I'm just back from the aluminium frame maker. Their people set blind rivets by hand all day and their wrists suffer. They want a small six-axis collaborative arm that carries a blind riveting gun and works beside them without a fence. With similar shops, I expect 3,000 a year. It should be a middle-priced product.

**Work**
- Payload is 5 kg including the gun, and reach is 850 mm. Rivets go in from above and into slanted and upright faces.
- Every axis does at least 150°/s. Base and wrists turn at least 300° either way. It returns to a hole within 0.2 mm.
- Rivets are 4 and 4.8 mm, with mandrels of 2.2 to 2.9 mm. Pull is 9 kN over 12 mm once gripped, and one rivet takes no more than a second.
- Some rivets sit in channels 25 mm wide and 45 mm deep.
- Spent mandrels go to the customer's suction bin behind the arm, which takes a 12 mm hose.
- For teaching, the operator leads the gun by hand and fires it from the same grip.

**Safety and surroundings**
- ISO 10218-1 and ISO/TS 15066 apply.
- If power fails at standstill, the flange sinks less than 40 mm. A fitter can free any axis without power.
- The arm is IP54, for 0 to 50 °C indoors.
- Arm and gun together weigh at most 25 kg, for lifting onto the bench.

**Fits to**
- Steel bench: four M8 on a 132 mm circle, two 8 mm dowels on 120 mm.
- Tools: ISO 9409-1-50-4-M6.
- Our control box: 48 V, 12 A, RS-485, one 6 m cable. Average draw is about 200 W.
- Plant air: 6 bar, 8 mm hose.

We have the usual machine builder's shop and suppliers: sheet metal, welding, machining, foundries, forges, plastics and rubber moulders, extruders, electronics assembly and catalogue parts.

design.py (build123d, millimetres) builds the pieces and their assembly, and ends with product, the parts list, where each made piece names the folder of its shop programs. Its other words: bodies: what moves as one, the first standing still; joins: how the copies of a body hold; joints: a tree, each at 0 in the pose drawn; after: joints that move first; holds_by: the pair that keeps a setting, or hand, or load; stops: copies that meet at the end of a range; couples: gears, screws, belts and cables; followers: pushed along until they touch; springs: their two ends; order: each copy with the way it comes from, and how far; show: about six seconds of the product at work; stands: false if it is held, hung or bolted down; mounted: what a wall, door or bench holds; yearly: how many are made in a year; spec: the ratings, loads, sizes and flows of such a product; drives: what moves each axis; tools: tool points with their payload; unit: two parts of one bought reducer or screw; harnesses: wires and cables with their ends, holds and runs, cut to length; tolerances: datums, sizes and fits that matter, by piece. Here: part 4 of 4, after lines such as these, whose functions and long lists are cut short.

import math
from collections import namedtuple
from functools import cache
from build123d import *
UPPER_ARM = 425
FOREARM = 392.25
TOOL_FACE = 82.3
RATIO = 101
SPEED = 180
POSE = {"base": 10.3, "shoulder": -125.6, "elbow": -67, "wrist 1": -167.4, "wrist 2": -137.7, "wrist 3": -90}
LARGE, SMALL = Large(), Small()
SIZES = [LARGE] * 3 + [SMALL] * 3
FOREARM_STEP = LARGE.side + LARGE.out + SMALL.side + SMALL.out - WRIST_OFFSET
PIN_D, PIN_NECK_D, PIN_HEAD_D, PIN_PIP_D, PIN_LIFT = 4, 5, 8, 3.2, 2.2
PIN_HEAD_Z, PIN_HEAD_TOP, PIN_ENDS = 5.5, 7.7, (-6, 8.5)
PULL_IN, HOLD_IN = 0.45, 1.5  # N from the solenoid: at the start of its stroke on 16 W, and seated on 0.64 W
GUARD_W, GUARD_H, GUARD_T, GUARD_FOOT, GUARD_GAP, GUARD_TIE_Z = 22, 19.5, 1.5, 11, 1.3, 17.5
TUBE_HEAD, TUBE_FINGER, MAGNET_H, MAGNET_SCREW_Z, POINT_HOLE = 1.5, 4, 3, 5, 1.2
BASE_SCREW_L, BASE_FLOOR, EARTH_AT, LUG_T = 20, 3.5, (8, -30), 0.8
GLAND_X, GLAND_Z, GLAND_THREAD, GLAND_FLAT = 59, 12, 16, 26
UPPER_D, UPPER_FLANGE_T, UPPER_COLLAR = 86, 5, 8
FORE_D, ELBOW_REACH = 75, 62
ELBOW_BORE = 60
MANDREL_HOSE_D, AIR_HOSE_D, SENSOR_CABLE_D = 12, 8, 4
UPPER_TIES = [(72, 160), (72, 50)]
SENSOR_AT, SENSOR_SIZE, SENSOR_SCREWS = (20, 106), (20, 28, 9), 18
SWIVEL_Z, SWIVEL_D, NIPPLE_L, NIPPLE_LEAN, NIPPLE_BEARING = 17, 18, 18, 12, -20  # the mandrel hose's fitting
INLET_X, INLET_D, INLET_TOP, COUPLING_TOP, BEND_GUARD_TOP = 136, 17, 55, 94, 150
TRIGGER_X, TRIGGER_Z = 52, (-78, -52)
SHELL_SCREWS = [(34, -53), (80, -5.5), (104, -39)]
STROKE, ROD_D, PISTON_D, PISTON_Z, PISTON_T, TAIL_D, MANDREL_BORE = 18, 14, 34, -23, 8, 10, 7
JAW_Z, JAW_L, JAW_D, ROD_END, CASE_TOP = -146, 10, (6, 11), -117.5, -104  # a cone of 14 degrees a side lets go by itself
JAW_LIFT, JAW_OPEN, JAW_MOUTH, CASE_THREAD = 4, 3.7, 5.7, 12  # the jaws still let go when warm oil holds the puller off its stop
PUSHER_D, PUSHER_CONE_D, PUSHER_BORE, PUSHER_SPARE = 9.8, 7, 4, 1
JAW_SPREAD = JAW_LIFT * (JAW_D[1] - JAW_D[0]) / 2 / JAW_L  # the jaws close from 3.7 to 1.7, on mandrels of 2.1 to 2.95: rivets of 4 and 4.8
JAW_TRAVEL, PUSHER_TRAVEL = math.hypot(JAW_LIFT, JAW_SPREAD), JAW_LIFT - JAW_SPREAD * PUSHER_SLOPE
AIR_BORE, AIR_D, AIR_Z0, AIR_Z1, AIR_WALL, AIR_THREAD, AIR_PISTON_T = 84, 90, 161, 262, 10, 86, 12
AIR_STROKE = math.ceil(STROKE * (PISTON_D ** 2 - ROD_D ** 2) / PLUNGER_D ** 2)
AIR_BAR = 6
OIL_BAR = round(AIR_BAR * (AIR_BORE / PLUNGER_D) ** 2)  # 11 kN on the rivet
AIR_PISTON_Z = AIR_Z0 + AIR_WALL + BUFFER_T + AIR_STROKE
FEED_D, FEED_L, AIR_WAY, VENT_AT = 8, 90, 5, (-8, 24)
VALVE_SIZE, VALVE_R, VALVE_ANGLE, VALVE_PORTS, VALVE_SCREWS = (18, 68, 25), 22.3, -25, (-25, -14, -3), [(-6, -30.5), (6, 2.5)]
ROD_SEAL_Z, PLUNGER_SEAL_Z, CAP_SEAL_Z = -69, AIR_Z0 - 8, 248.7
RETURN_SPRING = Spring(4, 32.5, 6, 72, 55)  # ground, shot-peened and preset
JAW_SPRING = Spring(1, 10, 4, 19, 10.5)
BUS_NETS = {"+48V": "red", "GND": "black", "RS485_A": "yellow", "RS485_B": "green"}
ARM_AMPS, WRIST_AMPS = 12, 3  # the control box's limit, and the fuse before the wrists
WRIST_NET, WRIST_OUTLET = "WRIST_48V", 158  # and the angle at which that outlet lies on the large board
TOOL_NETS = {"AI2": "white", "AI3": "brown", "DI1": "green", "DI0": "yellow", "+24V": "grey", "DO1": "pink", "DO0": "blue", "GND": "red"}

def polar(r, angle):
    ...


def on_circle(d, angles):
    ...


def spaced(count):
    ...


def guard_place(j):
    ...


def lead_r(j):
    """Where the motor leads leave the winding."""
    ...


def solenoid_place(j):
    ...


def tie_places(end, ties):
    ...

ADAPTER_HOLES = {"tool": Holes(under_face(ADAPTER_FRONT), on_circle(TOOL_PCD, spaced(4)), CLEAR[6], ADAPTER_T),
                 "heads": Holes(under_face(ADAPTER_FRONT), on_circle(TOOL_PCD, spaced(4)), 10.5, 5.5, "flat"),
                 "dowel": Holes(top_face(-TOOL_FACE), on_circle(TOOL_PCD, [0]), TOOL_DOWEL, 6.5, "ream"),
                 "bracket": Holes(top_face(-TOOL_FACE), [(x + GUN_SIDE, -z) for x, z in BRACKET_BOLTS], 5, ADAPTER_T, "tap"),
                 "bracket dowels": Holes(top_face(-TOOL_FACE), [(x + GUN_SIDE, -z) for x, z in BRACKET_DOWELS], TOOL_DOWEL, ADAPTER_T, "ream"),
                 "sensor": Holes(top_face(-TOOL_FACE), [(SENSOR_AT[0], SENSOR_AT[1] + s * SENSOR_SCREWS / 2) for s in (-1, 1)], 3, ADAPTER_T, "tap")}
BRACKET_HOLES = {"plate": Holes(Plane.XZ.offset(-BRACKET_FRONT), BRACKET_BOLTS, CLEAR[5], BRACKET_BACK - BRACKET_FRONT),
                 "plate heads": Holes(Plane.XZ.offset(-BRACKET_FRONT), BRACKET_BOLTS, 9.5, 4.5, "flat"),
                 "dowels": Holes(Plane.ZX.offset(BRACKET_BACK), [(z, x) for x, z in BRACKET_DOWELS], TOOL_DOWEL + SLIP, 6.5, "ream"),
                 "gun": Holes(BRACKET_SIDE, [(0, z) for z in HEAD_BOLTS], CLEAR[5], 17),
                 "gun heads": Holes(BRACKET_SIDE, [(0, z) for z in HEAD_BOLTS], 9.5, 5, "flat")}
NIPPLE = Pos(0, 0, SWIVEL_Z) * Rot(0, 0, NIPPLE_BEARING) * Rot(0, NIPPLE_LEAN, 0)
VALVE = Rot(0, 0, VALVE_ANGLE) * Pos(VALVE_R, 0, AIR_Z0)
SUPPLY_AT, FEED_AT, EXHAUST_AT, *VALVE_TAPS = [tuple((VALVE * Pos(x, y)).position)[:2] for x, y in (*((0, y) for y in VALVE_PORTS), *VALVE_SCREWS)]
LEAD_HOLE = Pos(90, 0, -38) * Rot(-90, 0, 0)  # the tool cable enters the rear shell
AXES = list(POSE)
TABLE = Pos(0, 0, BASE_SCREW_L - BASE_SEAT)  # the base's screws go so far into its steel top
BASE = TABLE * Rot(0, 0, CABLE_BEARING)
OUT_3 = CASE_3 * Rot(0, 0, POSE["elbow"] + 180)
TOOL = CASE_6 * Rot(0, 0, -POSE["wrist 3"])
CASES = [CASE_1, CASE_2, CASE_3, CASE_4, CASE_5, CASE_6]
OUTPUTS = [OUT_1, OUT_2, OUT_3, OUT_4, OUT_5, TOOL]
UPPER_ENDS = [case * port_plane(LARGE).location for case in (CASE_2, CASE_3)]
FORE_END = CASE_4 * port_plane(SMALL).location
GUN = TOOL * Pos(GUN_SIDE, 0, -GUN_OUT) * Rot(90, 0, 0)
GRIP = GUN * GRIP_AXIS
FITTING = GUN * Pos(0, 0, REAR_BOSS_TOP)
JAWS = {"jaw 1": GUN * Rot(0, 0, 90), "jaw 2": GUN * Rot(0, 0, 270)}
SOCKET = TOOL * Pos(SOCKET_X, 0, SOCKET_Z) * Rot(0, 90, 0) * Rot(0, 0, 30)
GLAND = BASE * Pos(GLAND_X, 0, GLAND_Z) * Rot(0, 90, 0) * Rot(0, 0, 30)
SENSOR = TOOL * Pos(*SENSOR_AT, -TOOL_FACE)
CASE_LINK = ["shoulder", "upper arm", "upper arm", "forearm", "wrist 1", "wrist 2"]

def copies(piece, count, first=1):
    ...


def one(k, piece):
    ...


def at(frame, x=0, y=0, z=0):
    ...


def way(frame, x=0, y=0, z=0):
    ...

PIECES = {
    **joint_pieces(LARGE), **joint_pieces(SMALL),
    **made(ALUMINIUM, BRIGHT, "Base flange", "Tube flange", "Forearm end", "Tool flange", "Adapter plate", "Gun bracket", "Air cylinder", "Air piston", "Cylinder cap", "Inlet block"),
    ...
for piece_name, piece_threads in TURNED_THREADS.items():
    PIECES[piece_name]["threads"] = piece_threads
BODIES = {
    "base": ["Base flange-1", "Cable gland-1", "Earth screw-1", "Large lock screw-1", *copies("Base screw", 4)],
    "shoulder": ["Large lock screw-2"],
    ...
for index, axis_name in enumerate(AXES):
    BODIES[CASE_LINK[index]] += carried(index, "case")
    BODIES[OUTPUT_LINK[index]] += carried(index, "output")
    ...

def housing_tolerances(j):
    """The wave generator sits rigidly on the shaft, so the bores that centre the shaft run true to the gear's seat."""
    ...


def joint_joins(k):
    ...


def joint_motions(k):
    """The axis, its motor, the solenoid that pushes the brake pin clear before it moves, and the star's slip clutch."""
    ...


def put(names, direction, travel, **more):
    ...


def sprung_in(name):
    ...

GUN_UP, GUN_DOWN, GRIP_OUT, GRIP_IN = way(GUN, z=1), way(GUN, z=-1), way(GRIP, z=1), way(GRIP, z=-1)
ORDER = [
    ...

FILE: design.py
    # The adapter's and the gun's screws, oil tube, nut and plunger take thread lock. Rod seal and plunger seal are folded into their grooves; the jaws' cone is greased.
    # With both pistons at rest the head is evacuated, and filled to the brim through the fill screw, which also bleeds it and tops it up.
    # The 31 ml of oil isn't drawn
    {"group": "gun", "steps": [
        {"put": ["Gun head-1"]}, put("Rod seal-1", GUN_DOWN, 40), sprung_in("Rod back-up ring-1"),
        *(put(name, GUN_UP, 170) for name in ("@pulling piston", "Return spring-1", "Rear cap-1", "Mandrel hose fitting-1")),
        *(put(names, GUN_DOWN, 80) for names in ("Jaw spring-1", "Mandrel tube-1", copies("Rivet jaw", 2), "Jaw case-1", "Nose sleeve-1", "Nosepiece-1")),
        *(put(name, GRIP_OUT, 130) for name in ("Oil port seal-1", "Oil tube-1", "Plunger seal-1")), sprung_in("Plunger back-up ring-1"),
        *(put(name, GRIP_OUT, 130) for name in ("@air cylinder", "Cylinder nut-1", "@air piston", "@cylinder cap")),
        *(put(name, way(GUN, y=-1), 20) for name in ("Fill screw washer-1", "Oil fill screw-1")),
        put("Front shell-1", way(GUN, y=-1), 70), *(put(names, way(GUN, y=1), 70) for names in ("Trigger-1", "Rear shell-1", "Cable grommet-1", copies("Shell screw", len(SHELL_SCREWS)))),
        put("Gun boot-1", GRIP_OUT, 60), put("Air coupling-1", GUN_UP, 30), put("Bend guard-1", GUN_UP, 30),
        put("Gun bracket-1", way(GUN, x=-1), 40), put(copies("Gun screw", 2), way(GUN, x=-1), 40)]},
    put("@gun", way(GUN, y=-1), 80), put(copies("Bracket screw", 2), way(GUN, y=-1), 70), put("Tool plug-1", way(SOCKET, z=1), 20),
    {"put": [*copies("Upper arm tie", 2), *copies("Forearm tie", 2)], "in_place": "tied"}]


# ======== Wiring
# 48 V, limited to 12 A (580 W), comes through the base cable from the control box, which holds the mains fuse.
# The box's brake chopper stays on the arm's side of the stop contactors, and burns what the drives give back above 52 V.
# One large axis takes 10 A at rated torque and full speed; the controller shares the 12 A among the axes.
# Supply and RS-485 go from board to board in twisted bundles of fine-stranded wire, several wires to a pole. Each joint gets its own lead on the bench,
# tied at both ends of its cable tube with the axis at zero: it only twists, by 2730 degrees a metre in a large joint and 3530 in a small one.
# Between the ties it lies 6 and 5 mm slack in the tube; a full turn with the lay takes up 3 at most.
# The leads are finished and tested beforehand: their plugs pass the tubes and the wire ways, and a plug pair lies in the base and in the elbow.
# The wrists and the tool hang on the elbow board's J5, behind a 3 A time-lag fuse; on the other two large boards J5 is empty.
# At a stop the drives brake, and the box then cuts the supply: the brake pins spring into their stars.
# Each drive board has two channels, controller and monitor, each with its own 3.3 V (0.3 A). The three-phase bridge feeds the motor through J3,
# and two low-side switches in series the brake solenoid; the solenoid and both encoder heads are soldered to the board.
# The tool board makes 24 V (0.6 A) for the M8 socket: output 0 works the gun's air valve, input 0 reads its trigger.
# The work sensor has its own cable to the control box's 24 V inputs, tied along the air hose.
def points(frame, *places):
    return [at(frame, *p) for p in places]


def past_guard(k):
    j = SIZES[k]
    return at(CASES[k] * guard_place(j), GUARD_T + j.bundle_d / 2 + 1)


def guard_tie(k, **more):
    j = SIZES[k]
    return {"tie": one(k, "Wire guard"), "at": at(CASES[k] * guard_place(j), GUARD_T + j.bundle_d / 2, 0, GUARD_TIE_Z), "along": way(CASES[k], z=1), **more}


def tube_ties(k, bus):
    """On the bush's post and on the tube's finger."""
    j = SIZES[k]
    aside, up = (j.tube_bore - bus.bundle_d) / 2, way(CASES[k], z=1)
    return {"post": {"tie": one(k, "tube bush"), "at": at(CASES[k], *polar(aside - 1, j.key_angle), j.tie_z), "along": up},
            "finger": {"tie": one(k, "cable tube"), "at": at(OUTPUTS[k], aside, 0, j.web_z - TUBE_HEAD - 1.5), "along": up}}


def taped(copy, frame, place, along):
    return {"by": "tape", "on": copy, "at": at(frame, *place), "along": way(frame, *along)}


def on_board(k, ref, **more):
    return {"board": one(k, "drive board"), "ref": ref, **more}


def bus_plug(k, ref, **more):
    return on_board(k, ref, keyed="by the reach of its wires", **more)


def plug_pair(bus, body, frame, place, out, **more):
    return {"by": f"Micro-Fit 2x{len(bus.bus_pins) // 2}", "body": body, "at": at(frame, *place), "out": way(frame, *out), "row": way(frame, -out[1], out[0]), **more}


def bus_wires(bus, amps):
    """The wires of a pole share its current."""
    sizes = {net: (22 if bus is LARGE else 26, amps / bus.bus_pins.count(net)) for net in ("+48V", "GND")}
    return [[net, f"in.{pin}", f"out.{pin}", f"AWG{size} PTFE flex {BUS_NETS[net]}", share]
            for pin, net in enumerate(bus.bus_pins, 1) for size, share in [sizes.get(net, (26, 0.06))]]


def joint_lead(k, bus, ref, far, run, wires, **holds):
    """From the joint's board down its cable tube, and on to its neighbour."""
    return {"name": f"{AXES[k]} lead", "after": f"@{AXES[k]} board", "ends": {"in": bus_plug(k, ref), "out": far}, "holds": {**tube_ties(k, bus), **holds},
            "runs": [["in", POST_TAIL[SIZES[k]], "post"], {"via": ["post", TWIST_L[SIZES[k]], "finger", *run, "out"], "cover": "twisted"}], "wires": wires}


def lead_to_port(k, neighbour, amps):
    j, later = SIZES[k], f"@{AXES[max(k, neighbour)]} joint"
    return joint_lead(k, j, "J2", bus_plug(neighbour, "J1", after=later), [PORT_L[j], past_guard(neighbour), "guard", GUARD_TAIL[j]],
                      bus_wires(j, amps), guard=guard_tie(neighbour, after=later))


def motor_leads(k):
    j, case = SIZES[k], CASES[k]
    notch, riser = case * Rot(0, 0, j.lead_angle), j.board_d / 2 - 1.5
    over = [(-47, -2, 50), (-45, -15, 49)] if j is LARGE else [(-11, -25.5, 47)]
    size, length = ("AWG16", 72) if j is LARGE else ("AWG22", 61)
    return {"name": f"{AXES[k]} motor leads", "after": f"@{AXES[k]} board",
            "ends": {"winding": {"on": one(k, "stator"), "by": "lead", "at": at(notch, lead_r(j) + 1, 0, j.stack_z1 + j.winding_h - 0.5), "out": way(notch, x=2, z=1), "row": way(notch, y=1), "pitch": 1.8},
                     "bridge": on_board(k, "J3")},
            "runs": [{"via": ["winding", length, *points(notch, (riser, 0, j.star_z - 3), (riser, 0, j.board_top + 2)), *points(case, *over), "bridge"], "dressed": True}],
            "wires": [[net, f"winding.{pin}", f"bridge.{pin}", f"{size} PTFE {colour}", j.rated_amps] for pin, (net, colour) in enumerate(zip("UVW", ("red", "white", "black")), 1)]}


# Free lengths: from the plug to the post, down the tube, through the neighbour's port to its guard, and from there to the plug
POST_TAIL, TWIST_L, PORT_L, GUARD_TAIL = {LARGE: 35, SMALL: 27}, {LARGE: 132, SMALL: 102}, {LARGE: 75, SMALL: 46}, {LARGE: 18, SMALL: 32}
BASE_PLUG, ELBOW_PLUG = (-8, 20, 9), (10, 0, -100)
# Only the first stretch of the 6 m to the control box is laid
BASE_CABLE = {
    "name": "base cable", "after": "Cable gland-1",
    "ends": {"box": {"by": "open", "at": at(BASE, 218, 0, 6), "out": way(BASE, x=-1)},
             "in": {"by": "strip", "at": at(BASE, 38, 0, GLAND_Z), "along": way(BASE, x=-1)},
             "out": plug_pair(LARGE, "base", BASE, BASE_PLUG, (1, 0), mates="base lead.out", fitted_in_place=True),
             "earth": {"on": "Earth screw-1", "by": "ring M3", "at": at(BASE, *EARTH_AT, BASE_FLOOR), "out": way(BASE, x=1, y=1), "after": "Earth screw-1"}},
    "holds": {"gland": {"by": "Cable gland-1", "at": at(GLAND, z=10), "along": way(BASE, x=-1)}},
    "runs": [["box", 150, "gland", 31, "in"], ["in", 36, "earth"], ["in", 46, "out"]],
    "cables": [{"kind": "9x0.5 screened robot cable", "d": 8.8, "from": "box", "to": "in",
                "cores": [*([net, str(pin), str(pin), BUS_NETS[net], amps] for pin, (net, *_, amps) in enumerate(bus_wires(LARGE, ARM_AMPS), 1)),
                          ["PE", "9", "9", "green-yellow 1.5 mm2", 0]]}],  # the screen shares the earth core's lug
    "wires": [*([net, start, end, f"0.5 mm2 {BUS_NETS[net]}", amps] for net, start, end, _, amps in bus_wires(LARGE, ARM_AMPS)), ["PE", "in.9", "earth.1", "1.5 mm2 green-yellow"]]}

# These two are laid and taped in their tubes on the bench
UPPER_LINK = {
    "name": "upper arm", "after": "Tube dowel-2", "ends": {"in": bus_plug(1, "J1", after="@upper tube"), "out": bus_plug(2, "J1", after="@elbow joint")},
    "holds": {"near": guard_tie(1, after="@upper tube"), "far": guard_tie(2, after="@elbow joint"),
              **{AXES[k]: taped(f"Tube flange-{k}", end, (-35.9, 0, 28), (0, 0, 1)) for k, end in enumerate(UPPER_ENDS, 1)}},
    "runs": [["in", GUARD_TAIL[LARGE], "near"], {"via": ["near", 105, past_guard(1), "shoulder", 229, "elbow", 105, past_guard(2), "far"], "cover": "twisted"},
             ["far", GUARD_TAIL[LARGE], "out"]], "wires": bus_wires(LARGE, ARM_AMPS)}

FORE_LINK = {
    "name": "forearm", "after": "Tube dowel-3",
    "ends": {"in": plug_pair(SMALL, "forearm", OUT_3, ELBOW_PLUG, (1, 0), mates="elbow lead.out"), "out": bus_plug(3, "J1", after="@wrist 1 joint")},
    "holds": {"elbow": taped("Elbow casting-1", OUT_3, (ELBOW_REACH + 12, 0, (SMALL.bundle_d - ELBOW_BORE) / 2 - FOREARM_STEP), (1, 0, 0)),
              "wrist": taped("Forearm end-1", FORE_END, (-31, 0, 30), (0, 0, 1)), "guard": guard_tie(3, after="@wrist 1 joint")},
    "runs": [{"via": ["in", 80, "elbow", 243, "wrist", 95, past_guard(3), "guard"], "cover": "twisted"}, ["guard", GUARD_TAIL[SMALL], "out"]], "wires": bus_wires(SMALL, WRIST_AMPS)}

# Where a lead is plugged before its coupling closes, it has a loop to spare
BUS_LINKS = [
    joint_lead(0, LARGE, "J2", plug_pair(LARGE, "base", BASE, BASE_PLUG, (-1, 0), mates="base cable.out"),
               [110, *points(BASE, (-2, -10, 8), (-18, -16, 8), (-33, -4, 8), (-33, 13, 9))], bus_wires(LARGE, ARM_AMPS)),
    lead_to_port(1, 0, ARM_AMPS), UPPER_LINK,
    joint_lead(2, SMALL, "J5", plug_pair(SMALL, "forearm", OUT_3, ELBOW_PLUG, (-1, 0), mates="forearm.in"),
               [110, *points(OUT_3, (2, 12, -86), (-12, 24, -92), (-26, 12, -97), (-18, 0, -100))],
               [[f"{WRIST_NET}>{net}" if net == "+48V" else net, *rest] for net, *rest in bus_wires(SMALL, WRIST_AMPS)]),
    FORE_LINK, lead_to_port(3, 4, WRIST_AMPS), lead_to_port(4, 5, WRIST_AMPS),
    joint_lead(5, SMALL, "J2", {"board": "Tool board-1", "ref": "J1"}, [70, *points(TOOL, (-1, 4, -58.5), (-4, 12, -58), (4, 16, -58), (10, 9, -59), (4, 1, -62))],
               [[net, f"in.{SMALL.bus_pins.index(net) + 1}", f"out.{pin}", f"AWG26 PTFE flex {colour}", 0.4 if pin <= 2 else 0.06] for pin, (net, colour) in enumerate(BUS_NETS.items(), 1)])]

SOCKET_LEADS = {
    "name": "tool socket leads", "after": "Tool socket-1",
    "ends": {"socket": {"on": "Tool socket-1", "by": "lead", "at": at(SOCKET, z=-7), "out": way(SOCKET, z=-1),
                        "pins": {str(pin): at(SOCKET, x, y, -7) for pin, (x, y) in enumerate([*on_circle(3.4, spaced(7)), (0, 0)], 1)}},
             "board": {"board": "Tool board-1", "ref": "J2", "fitted_in_place": True}},
    "runs": [["socket", 21, "board"]],
    "wires": [[net, f"socket.{pin}", f"board.{pin}", f"AWG28 PTFE {colour}", 0.6 if net in ("+24V", "GND") else 0.1] for pin, (net, colour) in enumerate(TOOL_NETS.items(), 1)]}

GUN_CABLE = {
    "name": "gun cable", "after": "Trigger-1",
    "ends": {"plug": {"on": "Tool socket-1", "drawn": "Tool plug-1", "by": "M8 8", "at": at(SOCKET, z=26), "out": way(SOCKET, z=1), "after": "Tool plug-1", "fitted_in_place": True},
             "fork": {"by": "strip", "body": "tool", "at": at(GUN * LEAD_HOLE, z=5), "along": way(GUN, y=-1)},
             "valve": {"on": "Control valve-1", "by": "lead", "at": at(GRIP * VALVE, 0, 20, 2 - VALVE_SIZE[2]), "out": GRIP_IN, "row": way(GRIP * VALVE, y=1), "pitch": 3},
             "trigger": {"on": "Trigger-1", "by": "lead", "at": at(GUN, TRIGGER_X, 0, TRIGGER_Z[1]), "out": GUN_UP, "row": way(GUN, y=1), "pitch": 3}},
    "holds": {"grommet": {"by": "Cable grommet-1", "at": at(GUN * LEAD_HOLE, z=14), "along": way(GUN, y=-1), "after": "Cable grommet-1"}},
    "runs": [["plug", 110, *points(GUN, (85, 66, -8), (94, 48, -35)), "grommet", 9, "fork"],
             ["fork", 68, *points(GUN, (96, -5, -33), (106, -4, -30), (122, 4, -31)), "valve"], ["fork", 50, at(GUN, 72, -2, -42), "trigger"]],
    "cables": [{"kind": "3x0.14 cable", "d": 3.6, "from": "plug", "to": "fork", "cores": [["+24V", "5", "1", "grey", 0.1], ["DO0", "7", "2", "blue", 0.1], ["DI0", "4", "3", "yellow", 0.01]]}],
    "wires": [["+24V", "fork.1", "valve.1", "AWG26 grey", 0.1], ["DO0", "fork.2", "valve.2", "AWG26 blue", 0.1],
              ["+24V", "fork.1", "trigger.1", "AWG26 grey", 0.01], ["DI0", "fork.3", "trigger.2", "AWG26 yellow", 0.01]]}

# The mandrel hose is not tied to the arm: it stands in one free arch from the gun to the mandrel bin, whose own suction draws the spent mandrels.
# Both hoses go on to the station; here they end behind the arm
MANDREL_ARCH = points(TABLE, (-385, -560, 415), (-335, -500, 510), (-285, -405, 565), (-240, -295, 590), (-200, -175, 595), (-175, -55, 585), (-160, 60, 570),
                      (-160, 175, 540), (-165, 280, 485), (-180, 370, 415), (-210, 420, 315), (-235, 405, 210), (-260, 340, 115))
MANDREL_END, MANDREL_WAY = at(TABLE, -260, 280, 60), [0, 0.9, 0.4]  # the bin's inlet
# The air hose slides through the forearm's two ties, so that the wrists draw on the elbow's loop as they turn, and give it back.
WRIST_LOOP = points(FORE_END, (-26, 81, -48), (-20, 57, -36), (-29, 43, -6), (-47, 34, 35))
FORE_RUN = points(FORE_END, (-60, 28, 90), (-65, 25, 150), (-55, 25, 220), (-40, 25, 300))
ELBOW_LOOP = points(FORE_END, (-35, 10, 380), (-20, -10, 455), (5, -40, 550), (50, -70, 635), (110, -90, 685), (180, -105, 670), (210, -110, 595), (190, -105, 525), (145, -120, 480))
SENSOR_LOOP = points(GUN, (60, 35, -112), (100, 32, -102), (116, 30, -60), (114, 28, 0), (124, 22, 40))
AIR_TAIL, AIR_WAY_OUT = points(TABLE, (-95, 70, 205), (-50, 150, 155), (0, 200, 100)), [-0.5, -0.65, 0.55]


def gripped(number, along):
    place = tie_places(UPPER_ENDS[0], UPPER_TIES)[number - 1]
    return {"by": f"Upper arm tie-{number}", "at": at(place, (UPPER_D + AIR_HOSE_D + SENSOR_CABLE_D) / 2), "along": way(place, *along)}


MANDREL_HOSE = {
    "name": "mandrel hose",
    "ends": {"gun": {"on": "Mandrel hose fitting-1", "by": "fitting", "at": at(FITTING * NIPPLE, z=NIPPLE_L), "out": way(FITTING * NIPPLE, z=1)},
             "bin": {"by": "open", "at": MANDREL_END, "out": MANDREL_WAY}},
    "runs": [["gun", 1600, *MANDREL_ARCH, "bin"]],
    "cables": [{"kind": f"blue PU hose {MANDREL_HOSE_D}x8", "d": MANDREL_HOSE_D, "from": "gun", "to": "bin"}]}

AIR_HOSE = {
    "name": "air hose",
    "ends": {"gun": {"on": "Air coupling-1", "by": "fitting", "at": at(GUN, INLET_X, 0, COUPLING_TOP), "out": GUN_UP, "fitted_in_place": True},
             "sensor": {"on": "Work sensor-1", "by": "lead", "at": at(SENSOR, SENSOR_SIZE[0] / 2, 0, SENSOR_SIZE[2] / 2), "out": way(SENSOR, x=1)},
             "line": {"by": "open", "body": "upper arm", "at": AIR_TAIL[-1], "out": AIR_WAY_OUT}},
    "holds": {"coupling": {"tie": "Air coupling-1", "at": at(GUN, INLET_X + 7.5, 7.5, INLET_TOP + 15), "along": GUN_UP},
              "guard": {"by": "Bend guard-1", "at": at(GUN, INLET_X, 0, BEND_GUARD_TOP - 2), "along": GUN_UP},
              "join": {"at": at(GUN, 66, 8, 186), "along": way(GUN, -0.8, 0.5, -0.45)},
              "upper": gripped(1, (0, -0.25, -1)), "lower": gripped(2, (0, 0, -1))},
    "runs": [["gun", 54, "guard", 103, at(GUN, 112, 0, 187), "join"],
             ["sensor", 275, *SENSOR_LOOP, "coupling", 191, *points(GUN, (144, 6, 130), (136, 4, 175), (105, 2, 196)), "join"],
             {"via": ["join", 1200, *WRIST_LOOP, *FORE_RUN, *ELBOW_LOOP, "upper", 110, "lower", 230, *AIR_TAIL[:-1], "line"], "cover": "white ties"}],
    "cables": [{"kind": f"blue PU hose {AIR_HOSE_D}x5.5", "d": AIR_HOSE_D, "from": "gun", "to": "line"},
               {"kind": "grey 3x0.25 robot cable", "d": SENSOR_CABLE_D, "from": "sensor", "to": "line", "amps": 0.02}]}

HARNESSES = [BASE_CABLE, *BUS_LINKS, *map(motor_leads, range(6)), SOCKET_LEADS, GUN_CABLE, MANDREL_HOSE, AIR_HOSE]


# ======== At work
def reach(out, up):
    """Shoulder, elbow and wrist 1 that shift the gun in the arm's plane and keep it plumb."""
    wrist = Vector(polar(UPPER_ARM, POSE["shoulder"])) + Vector(polar(FOREARM, POSE["shoulder"] + POSE["elbow"])) - Vector(out, up)
    elbow = -math.degrees(math.acos((wrist.length ** 2 - UPPER_ARM ** 2 - FOREARM ** 2) / (2 * UPPER_ARM * FOREARM)))
    along, across = polar(FOREARM, elbow)
    shoulder = math.degrees(math.atan2(wrist.Y, wrist.X) - math.atan2(across, UPPER_ARM + along))
    turns = shoulder - POSE["shoulder"], elbow - POSE["elbow"]
    return {name: round(turn, 1) for name, turn in zip(AXES[1:4], (*turns, -sum(turns)))}


JAWS_FREE = {"air stroke": AIR_STROKE / 3, "rivet pull": STROKE / 3}
JAWS_SHUT = {**JAWS_FREE, **dict.fromkeys(JAWS, JAW_TRAVEL)}
GRIPPED = {**JAWS_SHUT, "jaw pusher": PUSHER_TRAVEL}
SET_RIVET = [{"move": move, "seconds": 0.2} for move in (GRIPPED, {"air stroke": AIR_STROKE, "rivet pull": STROKE}, JAWS_FREE, dict.fromkeys(GRIPPED, 0))]
SHOW = [{"move": {f"{name} brake": PIN_LIFT for name in AXES}, "seconds": 0.1},
        {"move": reach(0, -50), "seconds": 0.5}, *SET_RIVET, {"move": reach(0, 40), "seconds": 0.4},  # a rivet from above
        {"move": {"base": 30, **reach(-90, 40), "wrist 2": 30}, "seconds": 0.7},
        {"move": reach(-90, -50), "seconds": 0.4}, *SET_RIVET, {"move": reach(-90, 90), "seconds": 0.4},  # the next along the frame
        {"move": {"base": 55, **reach(60, 60), "wrist 2": 48, "wrist 3": -45}, "seconds": 0.7},
        {"move": {"base": 52, **reach(60, 20)}, "seconds": 0.3}, *SET_RIVET, {"move": {"base": 55, **reach(60, 60)}, "seconds": 0.3},  # one into a slanted face
        {"move": {"base": 20, **reach(0, 60), "wrist 2": 138, "wrist 3": 90}, "seconds": 1.2},
        {"move": reach(50, 60), "seconds": 0.3}, *SET_RIVET, {"move": reach(0, 60), "seconds": 0.3},  # and one into an upright face
        {"move": dict.fromkeys(AXES, 0), "seconds": 1.2}]

product = {
    "name": "Collaborative six-axis robot arm with blind riveting gun",
    "yearly": 3000,
    "pieces": PIECES,
    "bodies": BODIES,
    "joins": [*(join for k in range(6) for join in joint_joins(k)),
              *([flange, "Upper arm tube-1", "glue"] for flange in copies("Tube flange", 2)),
              *([tie, f"{link} tube-1", "tie"] for link in ("Upper arm", "Forearm") for tie in copies(f"{link} tie", 2)),
              ["Elbow casting-1", "Forearm tube-1", "glue"], ["Forearm end-1", "Forearm tube-1", "glue"],
              ["Feed pipe-1", "Air cylinder-1", "glue"], ["Piston buffer-1", "Air cylinder-1", "glue"], ["Feed pipe seal-1", "Air piston-1", "press"],
              ["Bend guard-1", "Air coupling-1", "press"],
              # Dowels are m6, tapped into H7
              *([pin, "Adapter plate-1", "press"] for pin in ("Tool dowel-1", *copies("Bracket dowel", 2))),
              *([pin, f"{link} tube-1", "press"] for pin, link in zip(copies("Tube dowel", 3), ("Upper arm", "Upper arm", "Forearm"))),
              # These are stretched on
              ["Piston seal-1", "Pulling piston-1", "press"], ["Air piston seal-1", "Air piston-1", "press"],
              ["Small sealing band-4", "Small slide ring-4", "press"], ["Gun boot-1", "Air cylinder-1", "press"]],
    "joints": [*(motion for k in range(6) for motion in joint_motions(k)),
               {"name": "air stroke", "type": "slide", "on": "tool", "moves": "air piston", "at": at(GRIP, z=AIR_PISTON_Z), "axis": GRIP_IN, "range": [0, AIR_STROKE]},
               {"name": "rivet pull", "type": "slide", "on": "tool", "moves": "puller", "at": at(GUN, z=PISTON_Z), "axis": GUN_UP, "range": [0, STROKE], "holds_by": "load"},
               *({"name": name, "type": "slide", "on": "puller", "moves": name, "at": at(side, 0, JAW_D[0] / 2, JAW_Z), "axis": way(side, 0, -JAW_SPREAD, -JAW_LIFT),
                  "range": [0, JAW_TRAVEL], "after": JAWS_FREE, "holds_by": "load"} for name, side in JAWS.items()),  # the rivet's mandrel ends their travel
               {"name": "jaw pusher", "type": "slide", "on": "puller", "moves": "jaw pusher", "at": at(GUN, z=ROD_END), "axis": GUN_DOWN,
                "range": [-PUSHER_SPARE, PUSHER_TRAVEL], "after": JAWS_SHUT}],
    "followers": [{"joint": f"{name} brake pin", "between": [one(k, "Brake pin"), one(k, "Solenoid plunger")], "toward": -1} for k, name in enumerate(AXES)],
    "stops": [*({"joint": f"{name} brake", "at": end, "between": [one(k, "Solenoid plunger"), one(k, "Brake solenoid")]} for k, name in enumerate(AXES) for end in (0, PIN_LIFT)),
              {"joint": "air stroke", "at": 0, "between": ["Air piston-1", "Cylinder cap-1"]},
              {"joint": "air stroke", "at": AIR_STROKE, "between": ["Air piston-1", "Piston buffer-1"]},
              {"joint": "jaw pusher", "at": PUSHER_TRAVEL, "between": ["Mandrel tube-1", "Rivet jaw-1"]},
              {"joint": "jaw pusher", "at": -PUSHER_SPARE, "between": ["Mandrel tube-1", "Pulling piston-1"]},
              {"joint": "rivet pull", "at": 0, "between": ["Pulling piston-1", "Gun head-1"]}],
    "couples": [{"follows": f"{name} rotor", "drive": name, "ratio": RATIO, "between": [one(k, "wave generator"), one(k, "circular spline")], "unit": True} for k, name in enumerate(AXES)],
    "springs": [*({"copy": one(k, "Brake spring"), "from": [CASE_LINK[k], at(CASES[k] * solenoid_place(SIZES[k]))],
                   "to": [f"{name} brake pin", at(CASES[k] * solenoid_place(SIZES[k]), z=PIN_HEAD_Z)]} for k, name in enumerate(AXES)),
                {"copy": "Jaw spring-1", "from": ["jaw pusher", at(GUN, z=ROD_END - JAW_SPRING.fitted)], "to": ["puller", at(GUN, z=ROD_END)]},
                {"copy": "Return spring-1", "from": ["puller", at(GUN, z=PISTON_Z + PISTON_T)], "to": ["tool", at(GUN, z=PISTON_Z + PISTON_T + RETURN_SPRING.fitted)]}],
    # rated: the gear's limit for the mean torque
    "drives": [*({"joint": name, "by": [one(k, "stator"), one(k, "rotor")], "rated": SIZES[k].rated, "peak": SIZES[k].peak, "speed": SPEED, "brake": True} for k, name in enumerate(AXES)),
               *({"joint": f"{name} brake", "by": [one(k, "Brake solenoid"), one(k, "Solenoid plunger")], "rated": PULL_IN, "peak": HOLD_IN, "speed": 100} for k, name in enumerate(AXES)),
               # 6 bar on the air piston; the oil passes its stroke to the pulling piston at 3.3 times the force
               {"joint": "air stroke", "by": ["Air cylinder-1", "Air piston-1"], "rated": 3000, "peak": 3300, "speed": 300}],
    "tools": [{"on": "Tool flange-1", "at": at(TOOL, z=-TOOL_FACE), "payload_kg": 5}],  # the gun and its adapter count toward the 5 kg
    "tolerances": {**{f"{j.name} housing": housing_tolerances(j) for j in (LARGE, SMALL)},
                   # The dowels are tight in the plate, and the bracket slips onto them.
                   **{piece: {"features": [{"at": list(mouth - holes.plane.z_dir * 3), "d": holes.d, "size": "H7", "position": 0.02} for mouth in holes.mouths]}
                      for piece, holes in (("Adapter plate", ADAPTER_HOLES["bracket dowels"]), ("Gun bracket", BRACKET_HOLES["dowels"]))}},
    "harnesses": HARNESSES,
    "order": ORDER,
    "show": SHOW,
    "stands": False,
    "mounted": ["Base flange-1", *copies("Base screw", 4)],
    # 18.4 kg of arm; gun and adapter estimated at 2.4 kg; the IP number is the arm's alone
    "spec": {"grams": 20800, "volts": 48, "watts": 200, "ip": 54, "mates": [["Base flange-1", "PCD 132"], ["Tool flange-1", "PCD 50"]],
             "flows": [{"of": "air", "bar": AIR_BAR, "in": at(GUN, INLET_X, 0, COUPLING_TOP - 2), "out": at(GRIP, *FEED_AT, AIR_Z0 + FEED_L - 2), "bore": AIR_WAY - 1},
                       {"of": "oil", "bar": OIL_BAR, "in": at(GRIP, z=PLUNGER_SEAL_Z - 12), "out": at(GUN, ROD_D / 2 + 0.5, 0, PISTON_Z - 2)}],
             "loads": [{"in": "Air cylinder-1", "bar": AIR_BAR}, {"in": "Oil tube-1", "bar": OIL_BAR}, {"in": "Gun head-1", "bar": OIL_BAR}]}}
